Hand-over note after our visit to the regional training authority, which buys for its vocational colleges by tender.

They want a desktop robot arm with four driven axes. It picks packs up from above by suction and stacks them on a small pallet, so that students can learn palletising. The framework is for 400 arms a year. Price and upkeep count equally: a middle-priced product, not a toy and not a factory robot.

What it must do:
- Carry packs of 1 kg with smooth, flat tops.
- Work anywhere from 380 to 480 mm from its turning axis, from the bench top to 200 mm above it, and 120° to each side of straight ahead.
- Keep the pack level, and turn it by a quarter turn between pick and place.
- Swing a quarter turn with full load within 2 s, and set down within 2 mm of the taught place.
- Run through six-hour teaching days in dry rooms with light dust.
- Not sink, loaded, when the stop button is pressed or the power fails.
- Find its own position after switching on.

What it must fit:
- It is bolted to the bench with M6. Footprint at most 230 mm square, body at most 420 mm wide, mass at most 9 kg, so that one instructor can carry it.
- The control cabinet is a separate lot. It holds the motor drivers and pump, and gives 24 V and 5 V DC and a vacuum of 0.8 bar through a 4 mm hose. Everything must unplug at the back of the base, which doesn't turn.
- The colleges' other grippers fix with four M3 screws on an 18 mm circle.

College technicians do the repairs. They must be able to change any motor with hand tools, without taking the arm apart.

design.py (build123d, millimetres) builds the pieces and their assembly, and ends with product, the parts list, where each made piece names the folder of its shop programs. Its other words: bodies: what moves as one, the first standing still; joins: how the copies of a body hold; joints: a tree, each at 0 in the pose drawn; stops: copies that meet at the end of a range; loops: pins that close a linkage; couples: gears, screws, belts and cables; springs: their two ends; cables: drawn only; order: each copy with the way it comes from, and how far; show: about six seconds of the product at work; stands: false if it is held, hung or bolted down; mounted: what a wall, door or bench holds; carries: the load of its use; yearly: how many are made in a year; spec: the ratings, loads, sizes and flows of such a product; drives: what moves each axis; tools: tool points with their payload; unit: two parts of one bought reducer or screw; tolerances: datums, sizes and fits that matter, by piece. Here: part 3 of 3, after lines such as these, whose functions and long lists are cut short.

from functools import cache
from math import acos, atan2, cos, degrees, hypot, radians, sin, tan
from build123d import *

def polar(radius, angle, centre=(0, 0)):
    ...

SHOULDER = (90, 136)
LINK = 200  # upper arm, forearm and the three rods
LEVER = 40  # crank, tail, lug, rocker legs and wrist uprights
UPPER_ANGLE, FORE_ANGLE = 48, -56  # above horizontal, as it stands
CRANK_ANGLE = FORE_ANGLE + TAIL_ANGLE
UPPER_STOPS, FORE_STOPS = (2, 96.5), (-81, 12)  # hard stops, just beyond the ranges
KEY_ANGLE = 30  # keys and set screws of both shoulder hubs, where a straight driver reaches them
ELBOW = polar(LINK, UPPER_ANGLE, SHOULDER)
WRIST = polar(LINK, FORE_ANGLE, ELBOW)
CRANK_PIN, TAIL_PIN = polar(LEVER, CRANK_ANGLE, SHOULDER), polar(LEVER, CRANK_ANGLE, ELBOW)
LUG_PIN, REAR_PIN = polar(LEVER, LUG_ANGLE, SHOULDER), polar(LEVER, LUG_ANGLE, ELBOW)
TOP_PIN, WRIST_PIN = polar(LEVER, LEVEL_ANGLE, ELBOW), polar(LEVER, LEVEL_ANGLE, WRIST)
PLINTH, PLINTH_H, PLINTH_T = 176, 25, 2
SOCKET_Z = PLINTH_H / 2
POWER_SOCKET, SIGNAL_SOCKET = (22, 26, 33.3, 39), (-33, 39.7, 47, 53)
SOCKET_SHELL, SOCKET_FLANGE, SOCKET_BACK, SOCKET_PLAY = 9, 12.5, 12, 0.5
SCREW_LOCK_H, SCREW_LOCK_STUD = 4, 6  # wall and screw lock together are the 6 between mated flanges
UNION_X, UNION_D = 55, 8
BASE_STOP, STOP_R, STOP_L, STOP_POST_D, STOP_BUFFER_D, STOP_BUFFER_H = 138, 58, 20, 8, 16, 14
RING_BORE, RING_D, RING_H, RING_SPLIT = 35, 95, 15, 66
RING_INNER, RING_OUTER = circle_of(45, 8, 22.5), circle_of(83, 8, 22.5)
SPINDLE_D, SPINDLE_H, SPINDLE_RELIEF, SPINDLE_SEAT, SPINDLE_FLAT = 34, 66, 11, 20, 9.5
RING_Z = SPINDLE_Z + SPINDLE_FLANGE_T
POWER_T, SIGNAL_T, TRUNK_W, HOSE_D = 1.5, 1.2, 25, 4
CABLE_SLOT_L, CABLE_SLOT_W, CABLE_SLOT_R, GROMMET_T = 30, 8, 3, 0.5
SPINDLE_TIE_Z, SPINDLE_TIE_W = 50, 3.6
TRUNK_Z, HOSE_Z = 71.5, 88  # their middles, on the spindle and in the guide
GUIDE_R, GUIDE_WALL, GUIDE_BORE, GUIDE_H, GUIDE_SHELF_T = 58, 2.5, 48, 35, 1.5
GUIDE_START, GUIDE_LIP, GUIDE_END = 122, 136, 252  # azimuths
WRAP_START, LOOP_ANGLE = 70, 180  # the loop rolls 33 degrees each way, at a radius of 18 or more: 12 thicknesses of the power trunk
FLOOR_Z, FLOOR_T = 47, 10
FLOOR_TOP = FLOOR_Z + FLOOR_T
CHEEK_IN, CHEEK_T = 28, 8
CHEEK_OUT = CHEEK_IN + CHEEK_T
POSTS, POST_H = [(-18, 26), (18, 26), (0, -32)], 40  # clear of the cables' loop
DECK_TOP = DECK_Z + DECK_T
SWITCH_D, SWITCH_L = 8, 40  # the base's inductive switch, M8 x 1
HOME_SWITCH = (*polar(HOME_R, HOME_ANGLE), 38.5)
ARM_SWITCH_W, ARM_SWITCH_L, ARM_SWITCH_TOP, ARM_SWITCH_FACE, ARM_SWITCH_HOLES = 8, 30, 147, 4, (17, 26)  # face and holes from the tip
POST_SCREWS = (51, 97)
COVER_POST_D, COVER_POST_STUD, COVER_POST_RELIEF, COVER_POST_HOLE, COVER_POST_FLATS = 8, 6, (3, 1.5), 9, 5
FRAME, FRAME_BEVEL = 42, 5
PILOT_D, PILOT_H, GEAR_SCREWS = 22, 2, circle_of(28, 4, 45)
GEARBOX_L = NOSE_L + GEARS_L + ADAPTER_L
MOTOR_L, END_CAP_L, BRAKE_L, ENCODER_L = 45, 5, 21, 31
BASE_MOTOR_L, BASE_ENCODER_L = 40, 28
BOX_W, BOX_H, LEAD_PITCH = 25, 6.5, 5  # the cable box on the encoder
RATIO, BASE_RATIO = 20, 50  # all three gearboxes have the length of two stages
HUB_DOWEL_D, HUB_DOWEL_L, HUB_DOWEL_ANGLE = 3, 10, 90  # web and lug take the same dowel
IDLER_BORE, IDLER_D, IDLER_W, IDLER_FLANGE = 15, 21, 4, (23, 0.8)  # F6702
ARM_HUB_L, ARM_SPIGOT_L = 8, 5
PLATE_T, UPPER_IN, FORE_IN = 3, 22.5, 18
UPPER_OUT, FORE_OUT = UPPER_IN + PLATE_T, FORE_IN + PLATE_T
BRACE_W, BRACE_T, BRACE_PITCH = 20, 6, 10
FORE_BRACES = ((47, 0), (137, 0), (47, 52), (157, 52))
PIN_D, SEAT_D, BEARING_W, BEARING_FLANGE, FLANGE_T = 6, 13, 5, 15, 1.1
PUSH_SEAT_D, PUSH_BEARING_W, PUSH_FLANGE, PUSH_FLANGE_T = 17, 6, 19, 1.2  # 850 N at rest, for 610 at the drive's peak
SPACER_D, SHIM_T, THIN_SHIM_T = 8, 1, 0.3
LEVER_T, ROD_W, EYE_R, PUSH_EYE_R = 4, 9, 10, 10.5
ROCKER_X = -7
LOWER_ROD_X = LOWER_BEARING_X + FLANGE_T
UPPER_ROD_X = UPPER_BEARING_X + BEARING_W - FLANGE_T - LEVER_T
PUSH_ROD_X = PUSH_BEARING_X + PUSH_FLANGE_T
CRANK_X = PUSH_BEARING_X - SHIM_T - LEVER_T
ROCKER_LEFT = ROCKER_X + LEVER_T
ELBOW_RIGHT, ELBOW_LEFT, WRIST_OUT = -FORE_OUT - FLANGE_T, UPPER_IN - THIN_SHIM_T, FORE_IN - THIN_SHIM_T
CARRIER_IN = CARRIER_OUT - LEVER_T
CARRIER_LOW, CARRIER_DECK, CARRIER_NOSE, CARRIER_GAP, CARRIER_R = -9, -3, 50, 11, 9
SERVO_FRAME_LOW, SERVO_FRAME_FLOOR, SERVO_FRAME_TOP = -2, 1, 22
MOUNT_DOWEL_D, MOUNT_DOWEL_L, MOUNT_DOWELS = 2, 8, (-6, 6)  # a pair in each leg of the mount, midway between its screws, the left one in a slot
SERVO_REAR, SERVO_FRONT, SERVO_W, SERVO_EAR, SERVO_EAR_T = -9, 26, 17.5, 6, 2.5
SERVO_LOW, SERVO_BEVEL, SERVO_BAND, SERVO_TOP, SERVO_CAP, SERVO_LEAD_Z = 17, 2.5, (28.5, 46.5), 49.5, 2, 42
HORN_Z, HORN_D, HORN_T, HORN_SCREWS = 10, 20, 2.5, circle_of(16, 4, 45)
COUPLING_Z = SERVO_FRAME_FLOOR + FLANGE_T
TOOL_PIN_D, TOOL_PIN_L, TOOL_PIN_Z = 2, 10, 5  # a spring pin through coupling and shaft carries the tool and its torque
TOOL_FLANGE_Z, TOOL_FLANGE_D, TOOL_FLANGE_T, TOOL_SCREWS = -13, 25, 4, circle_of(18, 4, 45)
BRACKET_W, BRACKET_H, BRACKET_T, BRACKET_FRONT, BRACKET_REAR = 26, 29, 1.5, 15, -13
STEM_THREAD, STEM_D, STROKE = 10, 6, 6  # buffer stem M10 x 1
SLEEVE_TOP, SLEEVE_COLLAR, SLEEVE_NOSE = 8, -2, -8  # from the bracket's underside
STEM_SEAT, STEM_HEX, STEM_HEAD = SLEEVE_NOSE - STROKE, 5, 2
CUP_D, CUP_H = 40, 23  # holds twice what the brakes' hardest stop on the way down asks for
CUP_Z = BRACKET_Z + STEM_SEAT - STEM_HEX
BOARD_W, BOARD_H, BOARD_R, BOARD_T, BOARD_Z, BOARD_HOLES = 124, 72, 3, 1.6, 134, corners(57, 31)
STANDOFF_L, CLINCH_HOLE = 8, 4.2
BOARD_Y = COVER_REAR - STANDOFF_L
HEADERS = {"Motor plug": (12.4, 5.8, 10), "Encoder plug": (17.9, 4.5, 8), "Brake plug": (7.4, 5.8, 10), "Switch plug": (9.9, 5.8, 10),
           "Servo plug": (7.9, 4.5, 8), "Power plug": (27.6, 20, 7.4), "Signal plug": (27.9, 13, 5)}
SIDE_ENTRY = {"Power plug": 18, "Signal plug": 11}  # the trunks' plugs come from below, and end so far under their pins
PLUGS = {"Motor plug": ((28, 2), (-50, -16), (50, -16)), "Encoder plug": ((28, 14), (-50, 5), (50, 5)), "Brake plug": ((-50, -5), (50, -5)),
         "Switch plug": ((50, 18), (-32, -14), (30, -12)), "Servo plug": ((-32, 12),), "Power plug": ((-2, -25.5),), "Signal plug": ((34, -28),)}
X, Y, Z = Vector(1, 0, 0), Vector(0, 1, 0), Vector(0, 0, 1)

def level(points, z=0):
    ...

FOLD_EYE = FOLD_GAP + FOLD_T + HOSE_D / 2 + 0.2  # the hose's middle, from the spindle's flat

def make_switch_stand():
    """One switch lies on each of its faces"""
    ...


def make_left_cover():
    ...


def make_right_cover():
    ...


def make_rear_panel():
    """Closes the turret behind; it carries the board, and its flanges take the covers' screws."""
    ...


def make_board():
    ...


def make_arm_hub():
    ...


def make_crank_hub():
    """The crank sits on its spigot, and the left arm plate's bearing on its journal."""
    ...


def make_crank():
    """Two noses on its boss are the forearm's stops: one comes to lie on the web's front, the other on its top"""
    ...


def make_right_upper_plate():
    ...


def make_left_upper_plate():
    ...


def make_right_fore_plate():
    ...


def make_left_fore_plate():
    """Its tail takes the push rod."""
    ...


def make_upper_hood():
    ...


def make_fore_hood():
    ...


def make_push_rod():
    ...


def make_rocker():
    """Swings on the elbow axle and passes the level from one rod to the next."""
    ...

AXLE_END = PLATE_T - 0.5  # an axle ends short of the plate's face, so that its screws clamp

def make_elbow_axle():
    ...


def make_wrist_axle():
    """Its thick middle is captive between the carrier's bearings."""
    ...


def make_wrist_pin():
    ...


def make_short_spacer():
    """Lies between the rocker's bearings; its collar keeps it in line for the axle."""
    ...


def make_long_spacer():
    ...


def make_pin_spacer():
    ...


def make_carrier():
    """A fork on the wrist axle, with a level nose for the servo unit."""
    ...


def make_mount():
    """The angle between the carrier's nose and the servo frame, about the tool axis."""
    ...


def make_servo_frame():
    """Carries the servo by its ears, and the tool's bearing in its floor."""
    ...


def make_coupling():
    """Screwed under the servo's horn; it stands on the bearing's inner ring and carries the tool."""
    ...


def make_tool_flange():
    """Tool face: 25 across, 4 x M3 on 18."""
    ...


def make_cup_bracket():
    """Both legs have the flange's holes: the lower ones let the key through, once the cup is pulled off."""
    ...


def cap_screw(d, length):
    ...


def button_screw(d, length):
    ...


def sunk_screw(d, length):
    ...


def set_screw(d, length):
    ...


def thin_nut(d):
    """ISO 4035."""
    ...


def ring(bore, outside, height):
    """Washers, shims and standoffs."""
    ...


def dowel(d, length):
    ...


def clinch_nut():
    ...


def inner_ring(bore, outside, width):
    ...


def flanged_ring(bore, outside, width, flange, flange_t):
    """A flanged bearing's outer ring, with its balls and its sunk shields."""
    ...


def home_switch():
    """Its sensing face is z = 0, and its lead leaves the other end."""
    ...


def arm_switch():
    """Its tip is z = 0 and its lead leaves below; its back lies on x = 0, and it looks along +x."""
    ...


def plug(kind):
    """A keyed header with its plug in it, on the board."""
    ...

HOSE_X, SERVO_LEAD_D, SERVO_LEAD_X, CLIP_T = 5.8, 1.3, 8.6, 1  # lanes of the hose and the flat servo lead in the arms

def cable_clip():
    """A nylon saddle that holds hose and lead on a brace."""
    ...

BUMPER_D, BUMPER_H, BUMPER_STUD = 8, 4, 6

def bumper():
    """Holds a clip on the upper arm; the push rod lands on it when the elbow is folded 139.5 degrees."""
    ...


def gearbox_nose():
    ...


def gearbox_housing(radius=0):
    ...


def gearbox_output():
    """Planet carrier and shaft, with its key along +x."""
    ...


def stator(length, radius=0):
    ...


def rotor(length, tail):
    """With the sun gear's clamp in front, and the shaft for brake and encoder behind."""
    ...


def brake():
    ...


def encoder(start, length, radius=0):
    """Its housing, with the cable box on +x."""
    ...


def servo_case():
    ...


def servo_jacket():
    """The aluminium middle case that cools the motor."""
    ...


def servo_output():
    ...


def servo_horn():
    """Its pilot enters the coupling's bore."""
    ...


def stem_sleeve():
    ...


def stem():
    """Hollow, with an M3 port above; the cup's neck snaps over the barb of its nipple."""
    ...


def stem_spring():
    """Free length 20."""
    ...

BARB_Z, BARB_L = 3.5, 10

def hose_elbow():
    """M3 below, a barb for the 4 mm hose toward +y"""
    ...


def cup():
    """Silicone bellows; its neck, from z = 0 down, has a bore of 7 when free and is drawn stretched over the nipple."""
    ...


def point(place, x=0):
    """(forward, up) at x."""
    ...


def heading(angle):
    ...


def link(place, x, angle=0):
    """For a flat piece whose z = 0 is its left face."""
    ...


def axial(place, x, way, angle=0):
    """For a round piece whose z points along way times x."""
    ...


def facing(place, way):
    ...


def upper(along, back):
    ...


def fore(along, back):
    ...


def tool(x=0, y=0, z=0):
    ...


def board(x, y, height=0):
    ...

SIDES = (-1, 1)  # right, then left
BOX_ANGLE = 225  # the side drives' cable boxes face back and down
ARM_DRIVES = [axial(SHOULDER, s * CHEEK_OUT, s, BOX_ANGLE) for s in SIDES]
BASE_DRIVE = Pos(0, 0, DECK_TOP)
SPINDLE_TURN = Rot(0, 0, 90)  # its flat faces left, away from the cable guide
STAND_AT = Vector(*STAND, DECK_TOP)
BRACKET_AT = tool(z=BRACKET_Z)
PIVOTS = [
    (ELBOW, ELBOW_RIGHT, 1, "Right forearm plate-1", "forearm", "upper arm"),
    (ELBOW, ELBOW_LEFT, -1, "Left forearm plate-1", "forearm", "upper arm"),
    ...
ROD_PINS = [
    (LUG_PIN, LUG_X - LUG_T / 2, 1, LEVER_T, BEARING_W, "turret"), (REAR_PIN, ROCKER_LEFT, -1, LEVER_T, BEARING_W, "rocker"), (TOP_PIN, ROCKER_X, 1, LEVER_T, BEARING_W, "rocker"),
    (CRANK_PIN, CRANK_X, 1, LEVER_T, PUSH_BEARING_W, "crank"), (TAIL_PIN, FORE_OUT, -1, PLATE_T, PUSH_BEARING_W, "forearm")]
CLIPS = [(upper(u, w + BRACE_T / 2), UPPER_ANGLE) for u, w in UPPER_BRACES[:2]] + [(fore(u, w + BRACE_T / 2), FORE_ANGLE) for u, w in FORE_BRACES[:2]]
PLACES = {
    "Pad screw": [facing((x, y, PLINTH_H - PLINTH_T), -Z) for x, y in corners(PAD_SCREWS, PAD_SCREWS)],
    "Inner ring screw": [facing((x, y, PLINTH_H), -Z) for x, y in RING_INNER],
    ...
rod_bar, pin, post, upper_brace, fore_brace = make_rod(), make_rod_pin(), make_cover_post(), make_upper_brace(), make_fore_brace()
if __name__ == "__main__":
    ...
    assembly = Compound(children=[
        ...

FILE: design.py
        *[at * button_screw(4, 12) for at in PLACES["Deck screw"]],  # Deck screw
        Pos(STAND_AT) * make_switch_stand(),  # Switch stand-1
        *[at * cap_screw(3, 12) for at in PLACES["Stand screw"]],  # Stand screw
        *[at * arm_switch() for at in PLACES["Arm switch"]],  # Arm switch
        *[at * cap_screw(3, 10) for at in PLACES["Switch screw"]],  # Switch screw
        BASE_DRIVE * gearbox_nose(),  # Base gearbox nose-1
        BASE_DRIVE * gearbox_housing(5),  # Base gearbox housing-1
        BASE_DRIVE * SPINDLE_TURN * gearbox_output(),  # Base gearbox output-1
        BASE_DRIVE * stator(BASE_MOTOR_L, 5),  # Base stator-1
        BASE_DRIVE * rotor(BASE_MOTOR_L, 12),  # Base rotor-1
        BASE_DRIVE * encoder(GEARBOX_L + BASE_MOTOR_L, BASE_ENCODER_L, 5),  # Base encoder-1
        *[at * button_screw(3, 10) for at in PLACES["Base gearbox screw"]],  # Base gearbox screw
        *[at * gearbox_nose() for at in ARM_DRIVES],  # Gearbox nose
        *[at * gearbox_housing() for at in ARM_DRIVES],  # Gearbox housing
        *[axial(SHOULDER, s * CHEEK_OUT, s, KEY_ANGLE) * gearbox_output() for s in SIDES],  # Gearbox output
        *[at * stator(MOTOR_L) for at in ARM_DRIVES],  # Stator
        *[at * rotor(MOTOR_L, BRAKE_L + 12) for at in ARM_DRIVES],  # Rotor
        *[at * brake() for at in ARM_DRIVES],  # Brake
        *[at * encoder(GEARBOX_L + MOTOR_L + BRAKE_L, ENCODER_L) for at in ARM_DRIVES],  # Encoder
        *[at * cap_screw(3, 10) for at in PLACES["Gearbox screw"]],  # Gearbox screw
        Pos(HOME_SWITCH) * home_switch(),  # Home switch-1
        Pos(*HOME_SWITCH[:2], FLOOR_TOP) * thin_nut(SWITCH_D),  # Switch nut-1
        Location() * make_rear_panel(),  # Rear panel-1
        *[at * clinch_nut() for at in PLACES["Clinch nut"]],  # Clinch nut
        *[at * ring(3, CLINCH_HOLE, STANDOFF_L) for at in PLACES["Standoff"]],  # Standoff
        *[at * button_screw(4, 8) for at in PLACES["Panel screw"]],  # Panel screw
        Plane((0, BOARD_Y, BOARD_Z), x_dir=X, z_dir=-Y).location * make_board(),  # Junction board-1
        *[at * button_screw(3, 6) for at in PLACES["Board screw"]],  # Board screw
        *[at * plug("Motor plug") for at in PLACES["Motor plug"]],  # Motor plug
        *[at * plug("Encoder plug") for at in PLACES["Encoder plug"]],  # Encoder plug
        *[at * plug("Brake plug") for at in PLACES["Brake plug"]],  # Brake plug
        *[at * plug("Switch plug") for at in PLACES["Switch plug"]],  # Switch plug
        PLACES["Servo plug"][0] * plug("Servo plug"),  # Servo plug-1
        PLACES["Power plug"][0] * plug("Power plug"),  # Power plug-1
        PLACES["Signal plug"][0] * plug("Signal plug"),  # Signal plug-1
        *[at * post for at in PLACES["Cover post"]],  # Cover post
        Location() * make_right_cover(),  # Right cover-1
        Location() * make_left_cover(),  # Left cover-1
        *[at * button_screw(3, 6) for at in PLACES["Cover screw"]],  # Cover screw
        axial(SHOULDER, -UPPER_IN - ARM_SPIGOT_L, 1, KEY_ANGLE) * make_arm_hub(),  # Arm hub-1
        *[at * button_screw(3, 10) for at in PLACES["Arm hub screw"]],  # Arm hub screw
        axial(SHOULDER, CRANK_X, 1, KEY_ANGLE) * make_crank_hub(),  # Crank hub-1
        *[at * dowel(HUB_DOWEL_D, HUB_DOWEL_L) for at in PLACES["Hub dowel"]],  # Hub dowel
        *[at * set_screw(4, 6) for at in PLACES["Hub set screw"]],  # Hub set screw
        link(SHOULDER, CRANK_X + LEVER_T, CRANK_ANGLE) * make_crank(),  # Crank-1
        *[at * cap_screw(3, 10) for at in PLACES["Crank screw"]],  # Crank screw
        axial(SHOULDER, UPPER_IN - IDLER_FLANGE[1], 1) * inner_ring(IDLER_BORE, IDLER_BORE + 1.8, IDLER_W),  # Idler inner ring-1
        axial(SHOULDER, UPPER_IN - IDLER_FLANGE[1], 1) * flanged_ring(IDLER_BORE + 1.9, IDLER_D, IDLER_W, *IDLER_FLANGE),  # Idler outer ring-1
        link(SHOULDER, -UPPER_IN, UPPER_ANGLE) * make_right_upper_plate(),  # Right upper plate-1
        link(SHOULDER, UPPER_OUT, UPPER_ANGLE) * make_left_upper_plate(),  # Left upper plate-1
        *[at * upper_brace for at in PLACES["Upper brace"]],  # Upper brace
        *[at * cap_screw(3, 10) for at in PLACES["Upper brace screw"]],  # Upper brace screw
        link(SHOULDER, 0, UPPER_ANGLE) * make_upper_hood(),  # Upper hood-1
        link(ELBOW, -FORE_IN, FORE_ANGLE) * make_right_fore_plate(),  # Right forearm plate-1
        link(ELBOW, FORE_OUT, FORE_ANGLE) * make_left_fore_plate(),  # Left forearm plate-1
        *[at * fore_brace for at in PLACES["Forearm brace"]],  # Forearm brace
        *[at * cap_screw(3, 10) for at in PLACES["Forearm brace screw"]],  # Forearm brace screw
        link(ELBOW, 0, FORE_ANGLE) * make_fore_hood(),  # Forearm hood-1
        *[at * button_screw(2.5, 4) for at in PLACES["Hood screw"]],  # Hood screw
        *[at * cable_clip() for at in PLACES["Cable clip"]],  # Cable clip
        *[at * bumper() for at in PLACES["Elbow bumper"]],  # Elbow bumper
        *[at * button_screw(3, 6) for at in PLACES["Clip screw"]],  # Clip screw
        link(LUG_PIN, LOWER_ROD_X + LEVER_T, UPPER_ANGLE) * rod_bar,  # Rod-1
        axial(TOP_PIN, UPPER_ROD_X, 1, FORE_ANGLE) * rod_bar,  # Rod-2
        link(CRANK_PIN, PUSH_ROD_X + LEVER_T, UPPER_ANGLE) * make_push_rod(),  # Push rod-1
        link(ELBOW, ROCKER_LEFT) * make_rocker(),  # Rocker-1
        *[at * flanged_ring(8.4, SEAT_D, BEARING_W, BEARING_FLANGE, FLANGE_T) for at in PLACES["Pivot ring"]],  # Pivot outer ring
        *[at * inner_ring(PIN_D, 8.3, BEARING_W) for at in PLACES["Pivot ring"]],  # Pivot inner ring
        *[at * flanged_ring(9.1, PUSH_SEAT_D, PUSH_BEARING_W, PUSH_FLANGE, PUSH_FLANGE_T) for at in PLACES["Push ring"]],  # Push outer ring
        *[at * inner_ring(PIN_D, 9, PUSH_BEARING_W) for at in PLACES["Push ring"]],  # Push inner ring
        *[at * pin for at in PLACES["Rod pin"]],  # Rod pin
        *[at * ring(PIN_D + 0.05, SPACER_D, SHIM_T) for at in PLACES["Pin shim"]],  # Pin shim
        *[at * button_screw(4, 8) for at in PLACES["Pin screw"]],  # Pin screw
        axial(ELBOW, -UPPER_IN - AXLE_END, 1) * make_elbow_axle(),  # Elbow axle-1
        axial(WRIST, -FORE_IN - AXLE_END, 1) * make_wrist_axle(),  # Wrist axle-1
        axial(ELBOW, ELBOW_RIGHT + BEARING_W, 1) * ring(PIN_D + 0.05, SPACER_D, SHIM_T),  # Rocker shim-1
        axial(ELBOW, ROCKER_LEFT - BEARING_W, -1) * make_short_spacer(),  # Short spacer-1
        axial(ELBOW, ELBOW_LEFT - BEARING_W, -1) * make_long_spacer(),  # Long spacer-1
        *[at * ring(PIN_D + 0.05, SPACER_D, THIN_SHIM_T) for at in PLACES["Axle shim"]],  # Axle shim
        axial(ELBOW, UPPER_OUT, 1) * ring(4.3, 12, 1),  # Elbow washer-1
        *[at * ring(4.3, 9, 0.8) for at in PLACES["Wrist washer"]],  # Wrist washer
        *[at * button_screw(4, 8) for at in PLACES["Axle screw"]],  # Axle screw
        Pos(point(WRIST)) * make_carrier(),  # Wrist carrier-1
        axial(WRIST_PIN, -CARRIER_IN, 1) * make_wrist_pin(),  # Wrist pin-1
        axial(WRIST_PIN, CARRIER_IN, -1) * make_pin_spacer(),  # Pin spacer-1
        *[at * sunk_screw(4, 10) for at in PLACES["Wrist pin screw"]],  # Wrist pin screw
        Pos(tool()) * make_mount(),  # Servo mount-1
        *[at * button_screw(3, 10) for at in PLACES["Mount screw"]],  # Mount screw
        *[at * dowel(MOUNT_DOWEL_D, MOUNT_DOWEL_L) for at in PLACES["Mount dowel"]],  # Mount dowel
        Pos(tool()) * make_servo_frame(),  # Servo frame-1
        *[at * button_screw(3, 8) for at in PLACES["Frame screw"]],  # Frame screw
        Pos(tool()) * servo_case(),  # Servo case-1
        Pos(tool()) * servo_jacket(),  # Servo jacket-1
        Pos(tool()) * servo_output(),  # Servo output-1
        Pos(tool()) * servo_horn(),  # Servo horn-1
        *[at * button_screw(2.5, 6) for at in PLACES["Servo screw"]],  # Servo screw
        Pos(tool(z=COUPLING_Z)) * make_coupling(),  # Horn coupling-1
        *[at * cap_screw(2, 5) for at in PLACES["Horn screw"]],  # Horn screw
        facing(tool(-TOOL_PIN_L / 2, 0, TOOL_PIN_Z), X) * ring(1.2, TOOL_PIN_D, TOOL_PIN_L),  # Tool pin-1
        Pos(tool(z=TOOL_FLANGE_Z)) * make_tool_flange(),  # Tool flange-1
        Pos(BRACKET_AT) * make_cup_bracket(),  # Cup bracket-1
        *[at * button_screw(3, 5) for at in PLACES["Bracket screw"]],  # Bracket screw
        Pos(BRACKET_AT) * stem_sleeve(),  # Stem sleeve-1
        Pos(BRACKET_AT + Z * BRACKET_T) * thin_nut(STEM_THREAD),  # Stem nut-1
        Pos(BRACKET_AT) * stem(),  # Stem-1
        Pos(BRACKET_AT + Z * STEM_SEAT) * stem_spring(),  # Stem spring-1
        Pos(BRACKET_AT + Z * (SLEEVE_TOP + STEM_HEAD)) * hose_elbow(),  # Hose elbow-1
        Pos(tool(z=CUP_Z)) * cup(),  # Suction cup-1
    ])


# ---- The product
def copies(name, *numbers):
    """The named copies, or all that stand in PLACES."""
    return [f"{name}-{k}" for k in numbers or range(1, len(PLACES[name]) + 1)]


def first(*names):
    return [f"{name}-1" for name in names]


def made(name, material, finish):
    return {name: {"folder": name.lower().replace(" ", "_"), "material": material, "finish": finish}}


def bought(name, finish, grams, material="steel", **more):
    return {"bought": name, "finish": finish, "grams": grams, "material": material, **more}


def thread(d, start, end, male=False, pitch=None):
    return {"male": male, "d": d, "pitch": pitch or {2: 0.4, 3: 0.5, 4: 0.7}[d], "from": start, "to": end}


def tapped(d, points, start, end):
    return [thread(d, (x, y, start), (x, y, end)) for x, y in points]


def hinge(name, on, moves, at, axis=X, **more):
    return {"name": name, "type": "hinge", "on": on, "moves": moves, "at": at, "axis": axis, **more}


def put(names, way=None, travel=30):
    return {"put": names, **({"from": way, "travel": travel} if way else {})}


def group(name, *steps):
    return {"group": name, "steps": list(steps)}


def pivot(k, way=None):
    """The step that presses a pivot bearing in, flange last."""
    return put([f"Pivot outer ring-{k}", f"Pivot inner ring-{k}"], way or X * -PIVOTS[k - 1][2], 8)


def rod_pin(k):
    way = X * ROD_PINS[k - 1][2]
    return put([f"Rod pin-{k}"], -way, 12), put([f"Pin shim-{k}"], way, 8)


def pin_screw(k):
    return put([f"Pin screw-{k}"], X * ROD_PINS[k - 1][2], 10)


ALLOY, SHEET, STEEL, STAINLESS = "aluminium 6061-T6", "aluminium 5052-H32", "steel C45", "stainless steel 303"
BLACK, WHITE, POWDER_BLACK, MOTOR_BLACK = "#2f2f31 anodised aluminium", "#ececec paint", "#2a2a2c paint", "#303032 paint"
GEARBOX = "backlash 20 arcmin at most, 300 N radial on the shaft"
ARM_DRIVE = f"closed-loop stepper NEMA 17, 2 A, 0.44 N m, with planetary gearbox {RATIO}:1 ({GEARBOX}), spring brake 24 V 4 W 0.3 N m and encoder of 1000 lines with index"
BASE_UNIT = f"closed-loop stepper NEMA 17, 1.7 A, 0.40 N m, with planetary gearbox {BASE_RATIO}:1 ({GEARBOX}) and encoder of 1000 lines with index"
SERVO = "metal-gear servo 35 x 17, 6 V, 1.5 N m, 180 degrees"
BUFFER = "vacuum buffer stem M10 x 1, non-rotating, stroke 6, with a nipple of 8 mm for the cup"
RING = "crossed roller bearing RU66 35x95x15, sealed, inner ring tapped, outer ring counterbored"
PIVOT, PUSH_PIVOT, IDLER = "flanged ball bearing F686ZZ 6x13x5", "flanged ball bearing F606ZZ 6x17x6", "flanged ball bearing F6702ZZ 15x21x4"
SCREWS = {
    "ISO4762 M2x5": ["Horn screw"], "ISO4762 M3x12": ["Stand screw"], "ISO4762 M6x6": ["Home target"],
    "ISO4762 M3x10": ["Switch screw", "Gearbox screw", "Crank screw", "Upper brace screw", "Forearm brace screw"],
    "ISO4762 M4x10": ["Web screw"], "ISO4762 M4x12": ["Lug screw"], "ISO4762 M4x16": ["Inner ring screw", "Cheek screw"], "ISO4762 M4x18": ["Outer ring screw"],
    "ISO7380 M2.5x4": ["Hood screw"], "ISO7380 M2.5x6": ["Servo screw"], "ISO7380 M3x5": ["Bracket screw"], "ISO7380 M3x8": ["Frame screw", "Guide screw"],
    "ISO7380 M3x6": ["Board screw", "Cover screw", "Clip screw"], "ISO7380 M3x10": ["Arm hub screw", "Mount screw", "Base gearbox screw"], "ISO7380 M3x12": ["Fold screw"],
    "ISO7380 M4x8": ["Panel screw", "Pin screw", "Axle screw"], "ISO7380 M4x12": ["Deck screw"], "ISO7380 M5x8": ["Pad screw"],
    "ISO10642 M4x10": ["Wrist pin screw"], "ISO4026 M4x6": ["Hub set screw"],
    "ISO4035 M8x1": ["Switch nut", "Union nut"], "ISO4035 M10x1": ["Stem nut"], "ISO7089 M4": ["Wrist washer"],
    "ISO2338 2x8": ["Mount dowel"], "ISO2338 3x10": ["Hub dowel", "Web dowel"], "ISO2338 6x12": ["Shoulder stop"], "ISO2338 6x16": ["Cheek dowel"],
    "ISO2338 6x20": ["Stop pin"], "ISO2338 8x20": ["Stop post"], "CLINCH M3": ["Clinch nut"], "STANDOFF M3x8": ["Standoff"]}
# These turn, reverse, shake or clamp only thin sheet, and come with a nylon locking patch.
LOCKED = {"Pin screw", "Axle screw", "Wrist pin screw", "Arm hub screw", "Crank screw", "Hub set screw", "Horn screw", "Bracket screw",
          "Gearbox screw", "Base gearbox screw", "Cheek screw", "Web screw", "Lug screw", "Deck screw", "Inner ring screw", "Outer ring screw", "Home target",
          "Upper brace screw", "Forearm brace screw", "Hood screw", "Mount screw", "Frame screw", "Servo screw", "Stand screw", "Switch screw", "Fold screw", "Guide screw",
          "Pad screw", "Panel screw", "Cover screw"}
PLUG_NAMES = {"Motor plug": "JST XH 4-way", "Encoder plug": "JST PH 8-way", "Brake plug": "JST XH 2-way", "Switch plug": "JST XH 3-way",
              "Servo plug": "JST PH 3-way", "Power plug": "Micro-Fit 16-way side-entry", "Signal plug": "JST PHD 26-way side-entry"}
ALL_PLUGS = [name for kind in PLUGS for name in copies(kind)]
ARM_DRIVE_CASE = ("Gearbox nose", "Gearbox housing", "Stator", "Brake", "Encoder")
BASE_DRIVE_CASE = first("Base gearbox nose", "Base gearbox housing", "Base stator", "Base encoder")

PIECES = {
    **made("Plinth", "steel DC01", POWDER_BLACK), **made("Rear panel", SHEET, POWDER_BLACK),
    **{k: v for name in ("Bearing pad", "Turret floor", "Right cheek", "Left cheek", "Cross web", "Levelling lug", "Motor deck", "Switch stand", "Crank", "Right upper plate", "Left upper plate",
                         "Right forearm plate", "Left forearm plate", "Upper brace", "Forearm brace", "Rod", "Push rod", "Rocker", "Wrist carrier", "Servo mount", "Servo frame")
       for k, v in made(name, ALLOY, BLACK).items()},
    **{k: v for name in ("Right cover", "Left cover", "Upper hood", "Forearm hood") for k, v in made(name, SHEET, WHITE).items()},
    **{k: v for name in ("Spindle", "Arm hub", "Crank hub") for k, v in made(name, STEEL, "blackened steel").items()},
    **{k: v for name in ("Rod pin", "Elbow axle", "Wrist axle", "Wrist pin", "Short spacer", "Long spacer", "Pin spacer")
       for k, v in made(name, STAINLESS, "stainless steel").items()},
    **{k: v for name in ("Cover post", "Horn coupling", "Tool flange") for k, v in made(name, "aluminium 7075-T6", BLACK).items()},
    **{k: v for name in ("Cable guide", "Fold clamp") for k, v in made(name, "PA12", "#2c2c2e plastic").items()},
    **made("Cup bracket", "mild steel S235", WHITE),
    **made("Junction board", "FR4", "black"),
    **{name: {"bought": size + " with locking patch" * (name in LOCKED), "finish": "stainless steel"} for size, names in SCREWS.items() for name in names},
    **{kind: bought(f"{name} header with its keyed plug", "black plastic" if kind == "Power plug" else "white plastic", 2, "PA6") for kind, name in PLUG_NAMES.items()},
    "Base inner ring": bought(RING, "blackened steel", 170, threads=tapped(4, RING_INNER, 0, RING_H)),
    "Base outer ring": bought(RING, "blackened steel", 450),
    "Clamp screw": {"bought": "ISO4762 M4x20 class 12.9 with locking patch", "finish": "blackened steel"},
    "Tool pin": bought("spring pin ISO 8752 2 x 10", "blackened steel", 0.2),
    "Stop buffer": bought("polyurethane bush 7.7 x 16 x 14 for an 8 mm pin, 90 Shore A", "black rubber", 2.5, "TPU"),
    "Elbow bumper": bought("polyurethane bumper 8 x 4 on a stud M3 x 6 with a hexagon drive", "black rubber", 0.6, "TPU", threads=[thread(3, (0, 0, 0), (0, 0, -BUMPER_STUD), True)]),
    "Pivot outer ring": bought(PIVOT, "steel", 2.2), "Pivot inner ring": bought(PIVOT, "steel", 0.9),
    "Push outer ring": bought(PUSH_PIVOT, "steel", 5.2), "Push inner ring": bought(PUSH_PIVOT, "steel", 1.5),
    "Idler outer ring": bought(IDLER, "steel", 2.5), "Idler inner ring": bought(IDLER, "steel", 1.2),
    # the shims bear on a bearing's inner ring alone; a DIN 988 shim of this bore is wider, and would lock both rings
    **{name: bought("precision shim ring 6x8x1", "steel", 0.2) for name in ("Pin shim", "Rocker shim")}, "Axle shim": bought("precision shim ring 6x8x0.3", "steel", 0.05),
    "Elbow washer": bought("large washer ISO 7093 M4", "stainless steel", 0.8),
    "Deck post": bought("hexagon spacer M4 x 40, male and female", "blackened steel", 12, threads=[thread(4, (0, 0, 0), (0, 0, -6), True), thread(4, (0, 0, POST_H), (0, 0, POST_H - 10))]),
    "Gearbox nose": bought(ARM_DRIVE, "chrome", 80, threads=tapped(3, GEAR_SCREWS, 0, 8)),
    "Gearbox housing": bought(ARM_DRIVE, MOTOR_BLACK, 170), "Gearbox output": bought(ARM_DRIVE, "steel", 110),
    "Stator": bought(ARM_DRIVE, MOTOR_BLACK, 270), "Rotor": bought(ARM_DRIVE, "steel", 110),
    "Brake": bought(ARM_DRIVE, "#58585a paint", 220), "Encoder": bought(ARM_DRIVE, MOTOR_BLACK, 70, "aluminium"),
    "Base gearbox nose": bought(BASE_UNIT, "chrome", 80, threads=tapped(3, GEAR_SCREWS, 0, 8)),
    "Base gearbox housing": bought(BASE_UNIT, MOTOR_BLACK, 170), "Base gearbox output": bought(BASE_UNIT, "steel", 100),
    "Base stator": bought(BASE_UNIT, MOTOR_BLACK, 220), "Base rotor": bought(BASE_UNIT, "steel", 90), "Base encoder": bought(BASE_UNIT, MOTOR_BLACK, 60, "aluminium"),
    "Home switch": bought("inductive proximity switch M8 x 1, 4 mm on any metal, 24 V", "blackened steel", 12, threads=[thread(8, (0, 0, 2), (0, 0, SWITCH_L), True, 1)]),
    "Arm switch": bought("inductive proximity switch 8 x 8 x 30, side face, 3 mm on any metal, 24 V", "blackened steel", 8, "brass",
                         threads=[thread(3, (0, 0, -down), (ARM_SWITCH_W, 0, -down)) for down in ARM_SWITCH_HOLES]),
    "Power socket": bought("D-sub 15 connector with pins and M3 clinch nuts, 5 A a pin", "steel", 10, threads=tapped(3, [(s * POWER_SOCKET[2] / 2, 0) for s in SIDES], 0, -4)),
    "Signal socket": bought("D-sub 25 connector with pins and M3 clinch nuts", "steel", 14, threads=tapped(3, [(s * SIGNAL_SOCKET[2] / 2, 0) for s in SIDES], 0, -4)),
    "Hose union": bought("push-in bulkhead union M8 x 1 for 4 mm hose", "nickel", 9, "brass", threads=[thread(8, (0, 0, 0), (0, 0, -14), True, 1)]),
    "Screw lock": bought("D-sub screw lock M3", "nickel", 0.8, "brass", threads=[thread(3, (0, 0, 0), (0, 0, -SCREW_LOCK_STUD), True)]),
    "Slot grommet": bought("nylon strip 0.5 x 3.5, cut to length", "black plastic", 0.2, "PA6"),
    "Spindle tie": bought("cable tie 3.6 x 150", "black plastic", 0.4, "PA6"),
    "Cable clip": bought("cable saddle clip 7 x 4", "black plastic", 0.2, "PA6"),
    "Servo case": bought(SERVO, "#2c2c2e plastic", 36, "PA6"), "Servo jacket": bought(SERVO, "#d8202c anodised aluminium", 7, "aluminium"),
    "Servo output": bought(SERVO, "brass", 2, "brass"),
    "Servo horn": bought("round horn 20 mm for a spline of 25 teeth", "aluminium", 3, "aluminium", threads=tapped(2, HORN_SCREWS, HORN_Z, HORN_Z + HORN_T)),
    "Stem sleeve": bought(BUFFER, "nickel", 6, "brass", threads=[thread(STEM_THREAD, (0, 0, 0), (0, 0, SLEEVE_TOP), True, 1)]),
    "Stem": bought(BUFFER, "nickel", 9, "brass", threads=[thread(3, (0, 0, SLEEVE_TOP + STEM_HEAD), (0, 0, SLEEVE_TOP + STEM_HEAD - 4.5))]),
    "Stem spring": bought(BUFFER, "stainless steel", 0.5, "stainless spring steel 301"),
    "Hose elbow": bought("adjustable barbed elbow M3 with gasket, for 4 mm hose", "nickel", 2.5, "brass", threads=[thread(3, (0, 0, 0), (0, 0, -3), True)]),
    "Suction cup": bought("bellows suction cup 40 mm", "#f0f0f0 plastic", 10, "silicone")}
PIECES["Cover post"]["threads"] = [thread(4, (0, 0, COVER_POST_STUD), (0, 0, 0), True)]
PIECES["Turret floor"]["threads"] = [thread(4, (s * CHEEK_OUT, -SHOULDER[0], POST_SCREWS[0] - FLOOR_Z), (s * (CHEEK_OUT - 8), -SHOULDER[0], POST_SCREWS[0] - FLOOR_Z)) for s in SIDES]

PIECES["Turret floor"]["threads"].append(thread(SWITCH_D, (*HOME_SWITCH[:2], 0), (*HOME_SWITCH[:2], FLOOR_T), pitch=1))
PIECES["Left cheek"]["threads"] = tapped(4, [(0, POST_SCREWS[1] - SHOULDER[1])], 0, CHEEK_T)
PIECES["Right cheek"]["threads"] = tapped(4, [(0, POST_SCREWS[1] - SHOULDER[1])], 0, -CHEEK_T)

BODIES = {
    "base": first("Plinth"),
    "turret": [*first("Turret floor", "Base outer ring", "Right cheek", "Left cheek", "Cross web", "Levelling lug", "Lug screw", "Motor deck", "Rear panel", "Junction board", "Right cover", "Left cover",
                      "Cable guide", "Switch stand", "Shoulder stop", "Home switch", "Switch nut"),
               *BASE_DRIVE_CASE, *ALL_PLUGS, *(name for part in ARM_DRIVE_CASE for name in copies(part, 1, 2)),
               *(name for part in ("Outer ring screw", "Stop pin", "Cheek screw", "Cheek dowel", "Web screw", "Web dowel", "Gearbox screw", "Base gearbox screw", "Deck post", "Deck screw", "Guide screw",
                                   "Stand screw", "Arm switch", "Switch screw", "Cover post", "Cover screw", "Clinch nut", "Panel screw", "Standoff", "Board screw") for name in copies(part))],
    "base rotor": first("Base rotor"), "shoulder rotor": ["Rotor-1"], "forearm rotor": ["Rotor-2"],
    "upper arm": [*first("Right upper plate", "Left upper plate", "Arm hub", "Gearbox output", "Hub set screw", "Idler outer ring", "Upper hood", "Elbow axle", "Rocker shim", "Short spacer", "Long spacer", "Axle shim", "Elbow washer"),
                  *copies("Arm hub screw"), "Hub dowel-1", *copies("Upper brace"), *copies("Upper brace screw"), *copies("Hood screw", 1, 2, 3, 4), *copies("Cable clip", 1, 2), *copies("Elbow bumper"), *copies("Axle screw", 1, 2)],
    "crank": [*first("Crank", "Crank hub", "Idler inner ring", "Push inner ring"), "Gearbox output-2", "Hub set screw-2", *copies("Crank screw"), "Hub dowel-2"],
    "forearm": [*first("Right forearm plate", "Left forearm plate", "Forearm hood", "Wrist axle"), "Push inner ring-2", *copies("Axle shim", 2, 3), *copies("Forearm brace"), *copies("Forearm brace screw"),
                *copies("Hood screw", 5, 6, 7, 8), *copies("Cable clip", 3, 4), *copies("Clip screw"), *copies("Wrist washer"), *copies("Axle screw", 3, 4)],
    "lower rod": ["Rod-1"], "upper rod": ["Rod-2"], "push rod": ["Push rod-1", *copies("Push outer ring", 1, 2)], "rocker": first("Rocker"),
    "wrist": [*first("Wrist carrier", "Wrist pin", "Pin spacer", "Servo mount", "Servo frame", "Servo case", "Servo jacket"),
              *copies("Wrist pin screw"), *copies("Mount screw"), *copies("Mount dowel"), *copies("Frame screw"), *copies("Servo screw")],
    "tool": [*first("Tool flange", "Servo output", "Servo horn", "Horn coupling", "Tool pin", "Cup bracket", "Stem sleeve", "Stem nut", "Stem spring"), *copies("Horn screw"), *copies("Bracket screw")],
    "cup": first("Stem", "Hose elbow", "Suction cup")}
for k, (*_, outer, inner) in enumerate(PIVOTS, 1):
    BODIES[outer].append(f"Pivot outer ring-{k}")
    BODIES[inner].append(f"Pivot inner ring-{k}")
for k, (*_, body) in enumerate(ROD_PINS, 1):
    BODIES[body] += [f"Rod pin-{k}", f"Pin shim-{k}", f"Pin screw-{k}"]


def side_drive(k):
    """The steps that screw a side drive to its cheek."""
    way = X * SIDES[k - 1]
    return put([f"{part}-{k}" for part in (*ARM_DRIVE_CASE, "Gearbox output", "Rotor")], way, 30), put(copies("Gearbox screw", *range(4 * k - 3, 4 * k + 1)), -way, 14)


RIGHT_SCREWS, LEFT_SCREWS = range(1, 9), range(9, 17)
UPPER_BACK_WAY, FORE_BACK_WAY = heading(UPPER_ANGLE + 90), heading(FORE_ANGLE + 90)
# The arm is stacked from its right side, which lies in a nest that holds both links at their angles; no step moves more than two links, one in each gripper.
ORDER = [
    put(first("Plinth")),
    group("pad", put(first("Bearing pad")), put(first("Stop post"), Z, 10), put(first("Stop buffer"), Z, 16)),
    put(["@pad"], Z), put(copies("Pad screw"), -Z, 10), put(first("Home target"), Z, 10),
    put(first("Spindle"), Z), put(first("Slot grommet"), Z, 70),
    put(first("Power socket", "Signal socket"), -Y, 12), put(copies("Screw lock"), Y, 10), put(first("Hose union"), Y, 20), put(first("Union nut"), -Y, 14),
    group("web", put(first("Cross web")), put(copies("Web dowel", 1, 2), -X, 8)),
    group("right cheek", put(first("Right cheek")), put(first("Shoulder stop"), X, 10), put(["@web"], X, 8), put(["Web screw-1"], -X, 15), *side_drive(1)),
    group("left cheek", put(first("Left cheek")), *side_drive(2)),
    group("arm hub", put(first("Arm hub")), put(["Hub dowel-1"], -X, 12)),
    group("right upper side", put(first("Right upper plate")), put(["@arm hub"], X, 10), put(copies("Arm hub screw"), -X, 12), put(copies("Upper brace"), X, 10),
          put(copies("Upper brace screw", *RIGHT_SCREWS), -X, 12), put(copies("Cable clip", 1, 2), UPPER_BACK_WAY, 8), put(copies("Elbow bumper"), UPPER_BACK_WAY, 8),
          put(first("Elbow axle"), X, 10), put(["Axle screw-1"], -X, 10)),
    group("right forearm side", put(first("Right forearm plate")), pivot(1), put(copies("Forearm brace"), X, 10), put(copies("Forearm brace screw", *RIGHT_SCREWS), -X, 12),
          put(copies("Cable clip", 3, 4), FORE_BACK_WAY, 8), put(copies("Clip screw"), FORE_BACK_WAY, 8)),
    group("lug", put(first("Levelling lug")), put(["Web dowel-3"], -Y, 10), *rod_pin(1)),
    group("lower rod", put(["Rod-1"]), pivot(7), pivot(8)),
    group("rocker", put(first("Rocker")), pivot(3), put(first("Short spacer"), X, 10), pivot(4), *rod_pin(2), *rod_pin(3), put(["@lower rod"], -X, 15), pin_screw(2)),
    group("upper rod", put(["Rod-2"]), pivot(9), pivot(10), put(first("Wrist pin"), -X, 20), put(first("Pin spacer"), X, 12)),
    group("carrier", put(first("Wrist carrier")), put(copies("Mount dowel", 1, 2), Z, 8), pivot(5), put(first("Wrist axle"), X, 45), pivot(6, X), put(["Axle shim-2"], -X, 5),
          put(["@upper rod"], Y, 30), put(["Wrist pin screw-1"], -X, 12), put(["Wrist pin screw-2"], X, 12)),
    group("push rod", put(first("Push rod")), *(put([f"Push outer ring-{k}", f"Push inner ring-{k}"], -X, 8) for k in (1, 2))),
    group("left forearm side", put(first("Left forearm plate")), pivot(2), *rod_pin(5), put(["@push rod"], -X, 10), pin_screw(5)),
    group("crank", put(first("Crank hub")), put(["Hub dowel-2"], -X, 12), put(first("Crank"), -X, 10), put(copies("Crank screw"), -X, 12), *rod_pin(4)),
    group("left upper side", put(first("Left upper plate")), put(first("Idler outer ring", "Idler inner ring"), -X, 8)),
    group("turret", put(first("Turret floor")), put(copies("Stop pin"), -Z, 22), put(copies("Cheek dowel"), -Z, 18),
          put(first("Base inner ring", "Base outer ring"), -Z, 20), put(copies("Outer ring screw"), -Z, 24),
          put(["@right cheek"], -X, 70), put(copies("Cheek screw", 1, 2), -Z, 18),
          put(["@right upper side"], X, 20), put(["Hub set screw-1"], heading(KEY_ANGLE), 10), put(["@lug"], Y, 10), put(first("Lug screw"), -Y, 15),
          put(["@right forearm side"], X, 55), put(first("Rocker shim"), X, 45), put(["@rocker"], X, 45), pin_screw(1), put(first("Long spacer"), X, 35),
          put(["@carrier"], X, 45), pin_screw(3), put(["Wrist washer-1"], -X, 5), put(["Axle screw-3"], -X, 10),
          put(["Axle shim-3"], X, 8), put(["@left forearm side"], X, 25), put(copies("Forearm brace screw", *LEFT_SCREWS), X, 12), put(["Wrist washer-2"], X, 5), put(["Axle screw-4"], X, 10),
          {"put": ["@crank"], "path": [X * -6, Z * 6, Y * 70]}, pin_screw(4),
          put(["Axle shim-1"], X, 8), put(["@left upper side"], X, 15), put(first("Elbow washer"), X, 5), put(["Axle screw-2"], X, 10),
          put(["@left cheek"], X, 25), put(copies("Cheek screw", 3, 4), -Z, 18), put(["Web screw-2"], X, 15), {"put": ["Hub set screw-2"], "path": [heading(KEY_ANGLE) * 80, X * 40]},
          # the left plate has now found its place on the left gearbox's shaft, and only now is it screwed to the braces
          put(copies("Upper brace screw", *LEFT_SCREWS), X, 12)),
    put(["@turret"], Z, 70), put(copies("Inner ring screw"), -Z, 20),
    {"put": first("Spindle tie"), "in_place": "tied"}, put(first("Fold clamp"), X, 10), put(first("Fold screw"), X, 14),
    put(first("Cable guide"), -X, 60), put(copies("Guide screw"), Z, 10), put(copies("Deck post"), Z, 10), put(first("Home switch"), Z, 25), put(first("Switch nut"), Z, 25),
    group("switch stand", put(first("Switch stand")), put(["Arm switch-1"], -X, 5), put(copies("Switch screw", 1, 2), X, 14), put(["Arm switch-2"], X, 5), put(copies("Switch screw", 3, 4), -X, 14)),
    group("base drive", put(first("Motor deck")), put([*BASE_DRIVE_CASE, *first("Base gearbox output", "Base rotor")], Z), put(copies("Base gearbox screw"), -Z, 14),
          put(["@switch stand"], Z, 5), put(copies("Stand screw"), -Z, 14)),
    # the clamp centres the drive on the spindle before the deck is screwed down
    {"put": ["@base drive"], "path": [Z * 16, Y * 60]}, put(copies("Clamp screw"), X, 22), put(copies("Deck screw"), Z, 14),
    group("board", put(first("Junction board")), put(ALL_PLUGS, -Y, 10)),
    group("rear panel", put(first("Rear panel")), put(copies("Clinch nut", 1, 2, 3), X, 5), put(copies("Clinch nut", 4, 5, 6), -X, 5), put(copies("Standoff"), Y, 10),
          put(["@board"], -Y, 10), put(copies("Board screw"), -Y, 8)),
    put(["@rear panel"], Y, 90), put(copies("Panel screw"), Y, 10),
    group("coupling", put(first("Horn coupling")), put(first("Servo horn"), Z, 5), put(copies("Horn screw"), -Z, 8)),
    group("buffer", put(first("Stem sleeve", "Stem", "Stem spring")), put(first("Suction cup"), -Z, 10)),
    group("tool", put(first("Tool flange")), put(first("Cup bracket"), -Z, 10), put(copies("Bracket screw"), -Z, 8), put(["@buffer"], -Z, 15),
          {"put": first("Stem nut"), "path": [Z * 10, Y * 25]}, {"put": first("Hose elbow"), "path": [Z * 4, Y * 25]}),
    # the servo comes last: its spline finds the horn, and its screws are tightened where it then stands
    group("servo unit", put(first("Servo frame")), pivot(11, Z), put(copies("Mount dowel", 3, 4), Y, 6), put(first("Servo mount"), Y, 10), put(copies("Frame screw"), Y, 10),
          put(["@coupling"], X, 25), put(["@tool"], -Z, 15), put(first("Tool pin"), X, 12), put(first("Servo case", "Servo jacket", "Servo output"), Z, 15), put(copies("Servo screw"), Z, 8)),
    {"put": ["@servo unit"], "path": [Z * 5, Y * -40]}, put(copies("Mount screw"), Z, 12),
    put(first("Upper hood"), UPPER_BACK_WAY, 15), put(first("Forearm hood"), FORE_BACK_WAY, 15), put(copies("Hood screw", 1, 2, 5, 6), -X, 6), put(copies("Hood screw", 3, 4, 7, 8), X, 6),
    put(copies("Cover post", 1, 2), -X, 10), put(copies("Cover post", 3, 4), X, 10),
    put(first("Right cover"), -X, 20), put(first("Left cover"), X, 20),
    put(copies("Cover screw", 1, 2, 8, 9), -Y, 8), put(copies("Cover screw", *range(3, 8)), -X, 8), put(copies("Cover screw", *range(10, 15)), X, 8)]


def cable(d, *through, finish="black rubber"):
    return {"d": d, "finish": finish, "through": [[body, Vector(at), Vector(way).normalized()] for body, at, way in through]}


def plug_end(kind, k=0, way=Y):
    return ("turret", board(*PLUGS[kind][k], HEADERS[kind][2]), way)


def drive_lead(side, kind, d, lane, turn_x):
    """From a side drive's cable box along its motor, in over the skirt and back to the board."""
    at = polar(lane, BOX_ANGLE + 90, polar(FRAME / 2 + BOX_H / 2, BOX_ANGLE, SHOULDER))
    k = SIDES.index(side) + len(PLUGS[kind]) - 2
    return cable(d, ("turret", point(at, side * (CHEEK_OUT + GEARBOX_L + MOTOR_L + BRAKE_L)), X * -side), ("turret", point(at, side * (turn_x + 18)), X * -side),
                 ("turret", point((at[0] - 18, at[1]), side * turn_x), Y), plug_end(kind, k))


def base_lead(kind, y):
    """Down from the base motor's cable box."""
    x, z = FRAME / 2 + BOX_H / 2, BOARD_Z + PLUGS[kind][0][1]
    return cable(4, ("turret", (x, y, DECK_TOP + GEARBOX_L + BASE_MOTOR_L), -Z), ("turret", (x, y, z + 20), -Z), plug_end(kind))


def rolling_loop(lane, z):
    """Round the spindle, back in a loop that rolls as the base swings, and along the guide's wall; lane is the distance from both."""
    inner, outer = SPINDLE_D / 2 + lane, GUIDE_R - lane
    apex = polar((outer - inner) / 2, LOOP_ANGLE + 90, polar((outer + inner) / 2, LOOP_ANGLE))

    def around(body, radius, angle, turn):
        return (body, (*polar(radius, angle), z), (*polar(1, angle + turn), 0))

    return [around("base", inner, WRAP_START, 90), around("base", inner, (WRAP_START + LOOP_ANGLE) / 2, 90), around("turret", inner, LOOP_ANGLE, 90),
            ("turret", (*apex, z), (*polar(1, LOOP_ANGLE), 0)), *(around("turret", outer, angle, -90) for angle in (LOOP_ANGLE, GUIDE_LIP + 2, GUIDE_START))]


def trunk(thickness, lane, socket, side, kind):
    """A flat cable on edge: from the plinth's socket up the spindle's flat, folded under the clamp into the rolling loop, and folded up again into its plug."""
    x, end = SPINDLE_FLAT + GROMMET_T + lane, board(PLUGS[kind][0][0], PLUGS[kind][0][1] - SIDE_ENTRY[kind], HEADERS[kind][2] / 2)
    return cable(thickness, ("base", (socket[0], PLINTH / 2 - PLINTH_T - SOCKET_BACK, SOCKET_Z), -Y), ("base", (x + side * 26, 16, 6), -Y), ("base", (x + side * 10, 0, 6), X * -side),
                 ("base", (x, 0, 16), Z), ("base", (x, 0, TRUNK_Z - 7), Z), ("base", (x + 2.5, 7, TRUNK_Z), Y), *rolling_loop(lane, TRUNK_Z),
                 ("turret", (end.X - 8, end.Y, TRUNK_Z), X), ("turret", (end.X, end.Y, TRUNK_Z + 8), Z), ("turret", end, Z))


def along_arm(x, lift, shoulder_x):
    """Through the shoulder's free middle, under the four clips, over the elbow axle and under the wrist pin."""
    clips = [(body, point(polar(lift, angle + 90, at), x), heading(angle)) for body, (at, angle) in zip(("upper arm", "upper arm", "forearm", "forearm"), CLIPS)]
    return [("turret", point((SHOULDER[0] - 14, SHOULDER[1] - 11), shoulder_x), heading(35)), ("upper arm", point(upper(25, 3), shoulder_x + 1), heading(UPPER_ANGLE)), *clips[:2],
            ("upper arm", point(upper(LINK, 13), x), heading(UPPER_ANGLE)), ("forearm", point(fore(0, 13), x), heading(FORE_ANGLE)), *clips[2:],
            *(("forearm", point(fore(*at), x), heading(FORE_ANGLE)) for at in ((FORE_BRACES[1][0] + BRACE_W / 2, BRACE_T / 2 + lift), (LINK - LEVER + 2, 3.5)))]


def arm_switch_lead(k, *through):
    return cable(2.5, ("turret", (PLACES["Arm switch"][k - 1] * Pos(ARM_SWITCH_W / 2, 0, -ARM_SWITCH_L)).position, -Z), *(("turret", *step) for step in through), plug_end("Switch plug", k))


HOSE_SLOT_X = SPINDLE_FLAT + GROMMET_T + SIGNAL_T + POWER_T + HOSE_D / 2
# Supply, from the control box that is left out. Its stop button ramps the axes down (category 1), and its safety relay then cuts the drivers, DRIVE and BRAKE.
#   Power trunk, D-sub 15, flat 15 x AWG 22, 22.5 wide:
#       3 x 2 phases, 24 V chopped, from the three closed-loop drivers: 2 A for the arm, and set to 0.7 A for the base -> motor plugs -> motor leads
#       DRIVE, 24 V, 0.5 A, fused -> the 6 V, 2 A converter -> servo plug -> servo lead; and a relay that shorts the base motor's windings when it drops
#       BRAKE, 24 V, 0.35 A, switched on its high side and fused -> brake plugs -> both coils, which a 47 V clamp empties in 4 ms; 0 V
#   Signal trunk, D-sub 25, flat 25 x AWG 28, screened, 25 wide:
#       5 V, 0.3 A and 0 V for the encoders; 3 x A, B and index, differential, to the drivers -> encoder plugs -> encoder leads
#       24 V, 30 mA, fused, for the home switches, and their 3 inputs -> switch plugs -> switch leads; the servo's pulse
#   Vacuum: pump and vent valve in the box -> union -> 4 mm hose -> elbow, stem and cup. The cup holds 93 N at 0.8 bar.
# The trunks are threaded through the slot before their contacts go into the plugs' housings. Cables and hose
CABLES = [
    trunk(POWER_T, SIGNAL_T + POWER_T / 2, POWER_SOCKET, 1, "Power plug"), trunk(SIGNAL_T, SIGNAL_T / 2, SIGNAL_SOCKET, -1, "Signal plug"),
    base_lead("Motor plug", -LEAD_PITCH), base_lead("Encoder plug", LEAD_PITCH),
    *(drive_lead(side, *lead) for side in SIDES for lead in (("Motor plug", 4, 8, 54), ("Brake plug", 3, 0, 58), ("Encoder plug", 4, -8, 60))),
    cable(3, ("turret", Vector(HOME_SWITCH) + Z * SWITCH_L, Z), ("turret", (66, 16, 135), Z), plug_end("Switch plug")),
    arm_switch_lead(1, ((-24, -35, 107), (-0.65, 0.75, 0)), ((-31, -10, 108), Y)), arm_switch_lead(2, ((11, -52, 107), X), ((28, -30, 107), Y)),
    cable(SERVO_LEAD_D, plug_end("Servo plug", way=-Y), ("turret", (-27, -16, 127), (0.1, -1, -0.1)), ("turret", (-8, -30, 123), X), ("turret", (7, -44, 121), -Y), ("turret", (6, -57, 121), (-0.2, -1, 0)),
          *along_arm(SERVO_LEAD_X, 1.6, 1),
          ("wrist", point((WRIST[0] + 14, WRIST[1] + 9), SERVO_LEAD_X), heading(-50)), ("wrist", point((WRIST[0] + 32, WRIST[1] - 1), SERVO_LEAD_X), -Y),  # slack for the forearm's swing
          ("wrist", point((WRIST[0] + 46, WRIST[1] + 15), SERVO_LEAD_X), Z), ("wrist", tool(11, 12, 38), (0, -1, 0.3)), ("wrist", tool(10, -SERVO_FRONT - 1, SERVO_LEAD_Z), -Y),
          ("wrist", tool(5, -SERVO_FRONT - 6, SERVO_LEAD_Z), -X), ("wrist", tool(0, -SERVO_FRONT - 1, SERVO_LEAD_Z), Y)),
    cable(HOSE_D, ("base", (UNION_X, PLINTH / 2 - 14, SOCKET_Z), -Y), ("base", (UNION_X - 3, 22, 11), -Y), ("base", (HOSE_SLOT_X + 14, 0, 11), -X), ("base", (HOSE_SLOT_X, 0, PLINTH_H), Z),
          ("base", (HOSE_SLOT_X, 0, SPINDLE_TIE_Z), Z), ("base", (SPINDLE_FLAT + FOLD_EYE, 0, TRUNK_Z - 4), Z), ("base", (SPINDLE_FLAT + FOLD_EYE, 0, TRUNK_Z + 2), Z),
          ("base", (18, 9, HOSE_Z - 1.3), (-0.35, 0.85, 0.35)), *rolling_loop(HOSE_D / 2 + 0.2, HOSE_Z + 0.2)[:-1], ("turret", (-29, 43, HOSE_Z), X), ("turret", (-8, 37, HOSE_Z), X),
          ("turret", (20, 36, HOSE_Z), X), ("turret", (40, 14, HOSE_Z + 6), (0, -1, 0.5)), ("turret", (35, -20, 112), (-0.5, -1, 0.2)), ("turret", (9, -50, 113), (-0.5, -1, 0)),
          *along_arm(HOSE_X, 2.2, -3),
          ("wrist", point((WRIST[0] + 7.5, WRIST[1] + CARRIER_DECK), HOSE_X), -Z), ("wrist", point((WRIST[0] + 7.5, WRIST[1] - 37), 10), -Z),
          ("wrist", point((WRIST[0] + 22, WRIST[1] - 53), 14), -Y), ("wrist", point((WRIST[0] + 40, WRIST[1] - 41), 6), (-0.5, -0.5, 1)),  # slack for the swing of forearm and tool
          ("cup", BRACKET_AT + Vector(0, BARB_L, SLEEVE_TOP + STEM_HEAD + BARB_Z), -Y), finish="clear")]

ROD_EYES = level([(0, 0), (LINK, 0)], LEVER_T / 2)
TIGHT_SEATS = {"Rod": ROD_EYES, "Push rod": ROD_EYES, "Servo frame": [(0, 0, (SERVO_FRAME_LOW + SERVO_FRAME_FLOOR) / 2)]}
J1, J2, J3, J4 = "J1 base", "J2 shoulder", "J3 forearm", "J4 tool"
product = {
    "name": "Desktop four-axis palletising arm, 1 kg",
    "yearly": 400,
    "pieces": PIECES,
    "bodies": BODIES,
    "joins": [*([f"Pivot outer ring-{k}", seat, "press"] for k, (_, _, _, seat, _, _) in enumerate(PIVOTS, 1)), ["Idler outer ring-1", "Left upper plate-1", "press"],
              *([name, "Push rod-1", "press"] for name in copies("Push outer ring", 1, 2)), ["Base gearbox output-1", "Spindle-1", "clamp"],
              ["Stop post-1", "Bearing pad-1", "press"], ["Stop buffer-1", "Stop post-1", "press"], ["Shoulder stop-1", "Right cheek-1", "press"],
              *([name, seat, "press"] for name, seat in zip(copies("Web dowel") + copies("Mount dowel"),
                                                            first("Cross web", "Cross web", "Levelling lug", "Wrist carrier", "Wrist carrier", "Servo frame", "Servo frame"))),
              *(["Tool pin-1", name, "press"] for name in first("Horn coupling", "Tool flange")),
              *([name, "Turret floor-1", "press"] for name in copies("Stop pin") + copies("Cheek dowel")),
              *([name, hub, "press"] for name, hub in zip(copies("Hub dowel"), first("Arm hub", "Crank hub"))),
              # clinched: the sheet flows into a groove of each
              *([name, "Rear panel-1", "press"] for name in copies("Clinch nut") + copies("Standoff")),
              *([name, "Junction board-1", "solder"] for name in ALL_PLUGS), ["Suction cup-1", "Stem-1", "snap"], ["Spindle tie-1", "Spindle-1", "tie"]],
    "joints": [
        hinge(J1, "base", "turret", (0, 0, RING_Z), Z, range=[-135, 135]),
        # 6 degrees back, where the hood is 2 from the base motor, to 85 forward
        # J2 and J3 limit each other: the controller keeps the forearm 5 to 137 degrees below the upper arm's line
        # Beyond that the push rod meets the elbow's bumpers at 139.5 degrees, or the crank's hub at 2.
        # Homing: J3 first, up to its switch, which keeps the elbow within its limits from any pose; then J2 and J1. Each takes its zero from the encoder's next index.
        hinge(J2, "turret", "upper arm", point(SHOULDER), range=[UPPER_ANGLE - 96, UPPER_ANGLE - 5], after={J3: -44}),
        # the forearm from 10 degrees above horizontal to 80 below
        hinge(J3, "turret", "crank", point(SHOULDER), range=[FORE_ANGLE - 10, FORE_ANGLE + 80]),
        # the three loops set the travel of these six pivots, which have no range of their own
        hinge("elbow", "upper arm", "forearm", point(ELBOW)),
        hinge("push rod", "crank", "push rod", point(CRANK_PIN, PUSH_ROD_X)),
        hinge("rocker", "upper arm", "rocker", point(ELBOW, ROCKER_X)),
        hinge("lower rod", "turret", "lower rod", point(LUG_PIN, LOWER_ROD_X)),
        hinge("wrist", "forearm", "wrist", point(WRIST)),
        hinge("upper rod", "rocker", "upper rod", point(TOP_PIN)),
        hinge(J4, "wrist", "tool", tool(), Z, range=[-90, 90]),
        {"name": "cup buffer", "type": "slide", "on": "tool", "moves": "cup", "at": BRACKET_AT, "axis": Z, "range": [0, STROKE]},
        hinge("base rotor", "turret", "base rotor", (0, 0, DECK_TOP + GEARBOX_L), Z),
        hinge("shoulder rotor", "turret", "shoulder rotor", point(SHOULDER, -CHEEK_OUT - GEARBOX_L)),
        hinge("forearm rotor", "turret", "forearm rotor", point(SHOULDER, CHEEK_OUT + GEARBOX_L))],
    "loops": [{"between": ["push rod", "forearm"], "at": point(TAIL_PIN, PUSH_ROD_X), "axis": X},
              {"between": ["lower rod", "rocker"], "at": point(REAR_PIN, LOWER_ROD_X), "axis": X},
              {"between": ["upper rod", "wrist"], "at": point(WRIST_PIN), "axis": X}],
    "couples": [{"follows": "base rotor", "drive": J1, "ratio": -BASE_RATIO, "between": ["Base rotor-1", "Base gearbox output-1"], "unit": True},
                {"follows": "shoulder rotor", "drive": J2, "ratio": RATIO, "between": ["Rotor-1", "Gearbox output-1"], "unit": True},
                {"follows": "forearm rotor", "drive": J3, "ratio": RATIO, "between": ["Rotor-2", "Gearbox output-2"], "unit": True}],
    "stops": [*({"joint": J1, "at": side * BASE_STOP, "between": [pin, "Stop buffer-1"]} for side, pin in zip(SIDES, copies("Stop pin"))),
              *({"joint": J2, "at": UPPER_ANGLE - angle, "between": first("Right upper plate", "Shoulder stop")} for angle in UPPER_STOPS),
              *({"joint": J3, "at": FORE_ANGLE - angle, "between": first("Crank", "Cross web")} for angle in FORE_STOPS),
              *({"joint": "cup buffer", "at": at, "between": ["Stem-1", "Stem sleeve-1"]} for at in (0, STROKE))],
    "springs": [{"copy": "Stem spring-1", "from": ["cup", BRACKET_AT + Z * STEM_SEAT], "to": ["tool", BRACKET_AT + Z * SLEEVE_COLLAR]}],
    # steppers: peak is the holding torque at the driver's current times the ratio and 0.95 (the base: 0.165 N m, 0.92), and rated 0.7 of that; servo: stall, and a third of it
    "drives": [{"joint": J1, "by": ["Base stator-1", "Base rotor-1"], "rated": 5.3, "peak": 7.6, "speed": 90},
               {"joint": J2, "by": ["Stator-1", "Rotor-1"], "rated": 5.8, "peak": 8.3, "speed": 90, "brake": True},
               {"joint": J3, "by": ["Stator-2", "Rotor-2"], "rated": 5.8, "peak": 8.3, "speed": 90, "brake": True},
               {"joint": J4, "by": ["Servo case-1", "Servo output-1"], "rated": 0.5, "peak": 1.5, "speed": 300}],
    "tools": [{"on": "Suction cup-1", "at": tool(z=CUP_Z - CUP_H), "payload_kg": 1}],
    "carries": [{"on": first("Suction cup"), "newtons": 10}],
    "tolerances": {name: {"features": [{"at": at, "size": "JS6"} for at in seats]} for name, seats in TIGHT_SEATS.items()},
    "cables": CABLES,
    "order": ORDER,
    "show": [{"move": {J1: -55, J2: -10, J3: -20}, "seconds": 1}, {"move": {J2: 10, J3: -8}, "seconds": 0.8}, {"move": {"cup buffer": 4}, "seconds": 0.2},
             {"move": {J2: -30, J3: -45, "cup buffer": 0}, "seconds": 1}, {"move": {J1: 85, J4: -90}, "seconds": 1.6}, {"move": {J2: 24, J3: -18}, "seconds": 1},
             {"move": {J1: 0, J2: 0, J3: 0, J4: 0}, "seconds": 1.2}],
    "stands": False,
    "mounted": first("Plinth"),
    "spec": {"grams": 7000, "volts": 24, "mates": [["Tool flange-1", "PCD 18"]],
             # a vacuum of 0.8 bar, not a pressure, and it runs on from the barb through the hose to the union
             "flows": [{"of": "air", "bar": 0.8, "in": tool(z=CUP_Z - 8), "out": BRACKET_AT + Vector(0, BARB_L - 4, SLEEVE_TOP + STEM_HEAD + BARB_Z), "bore": 1.5}]},
}
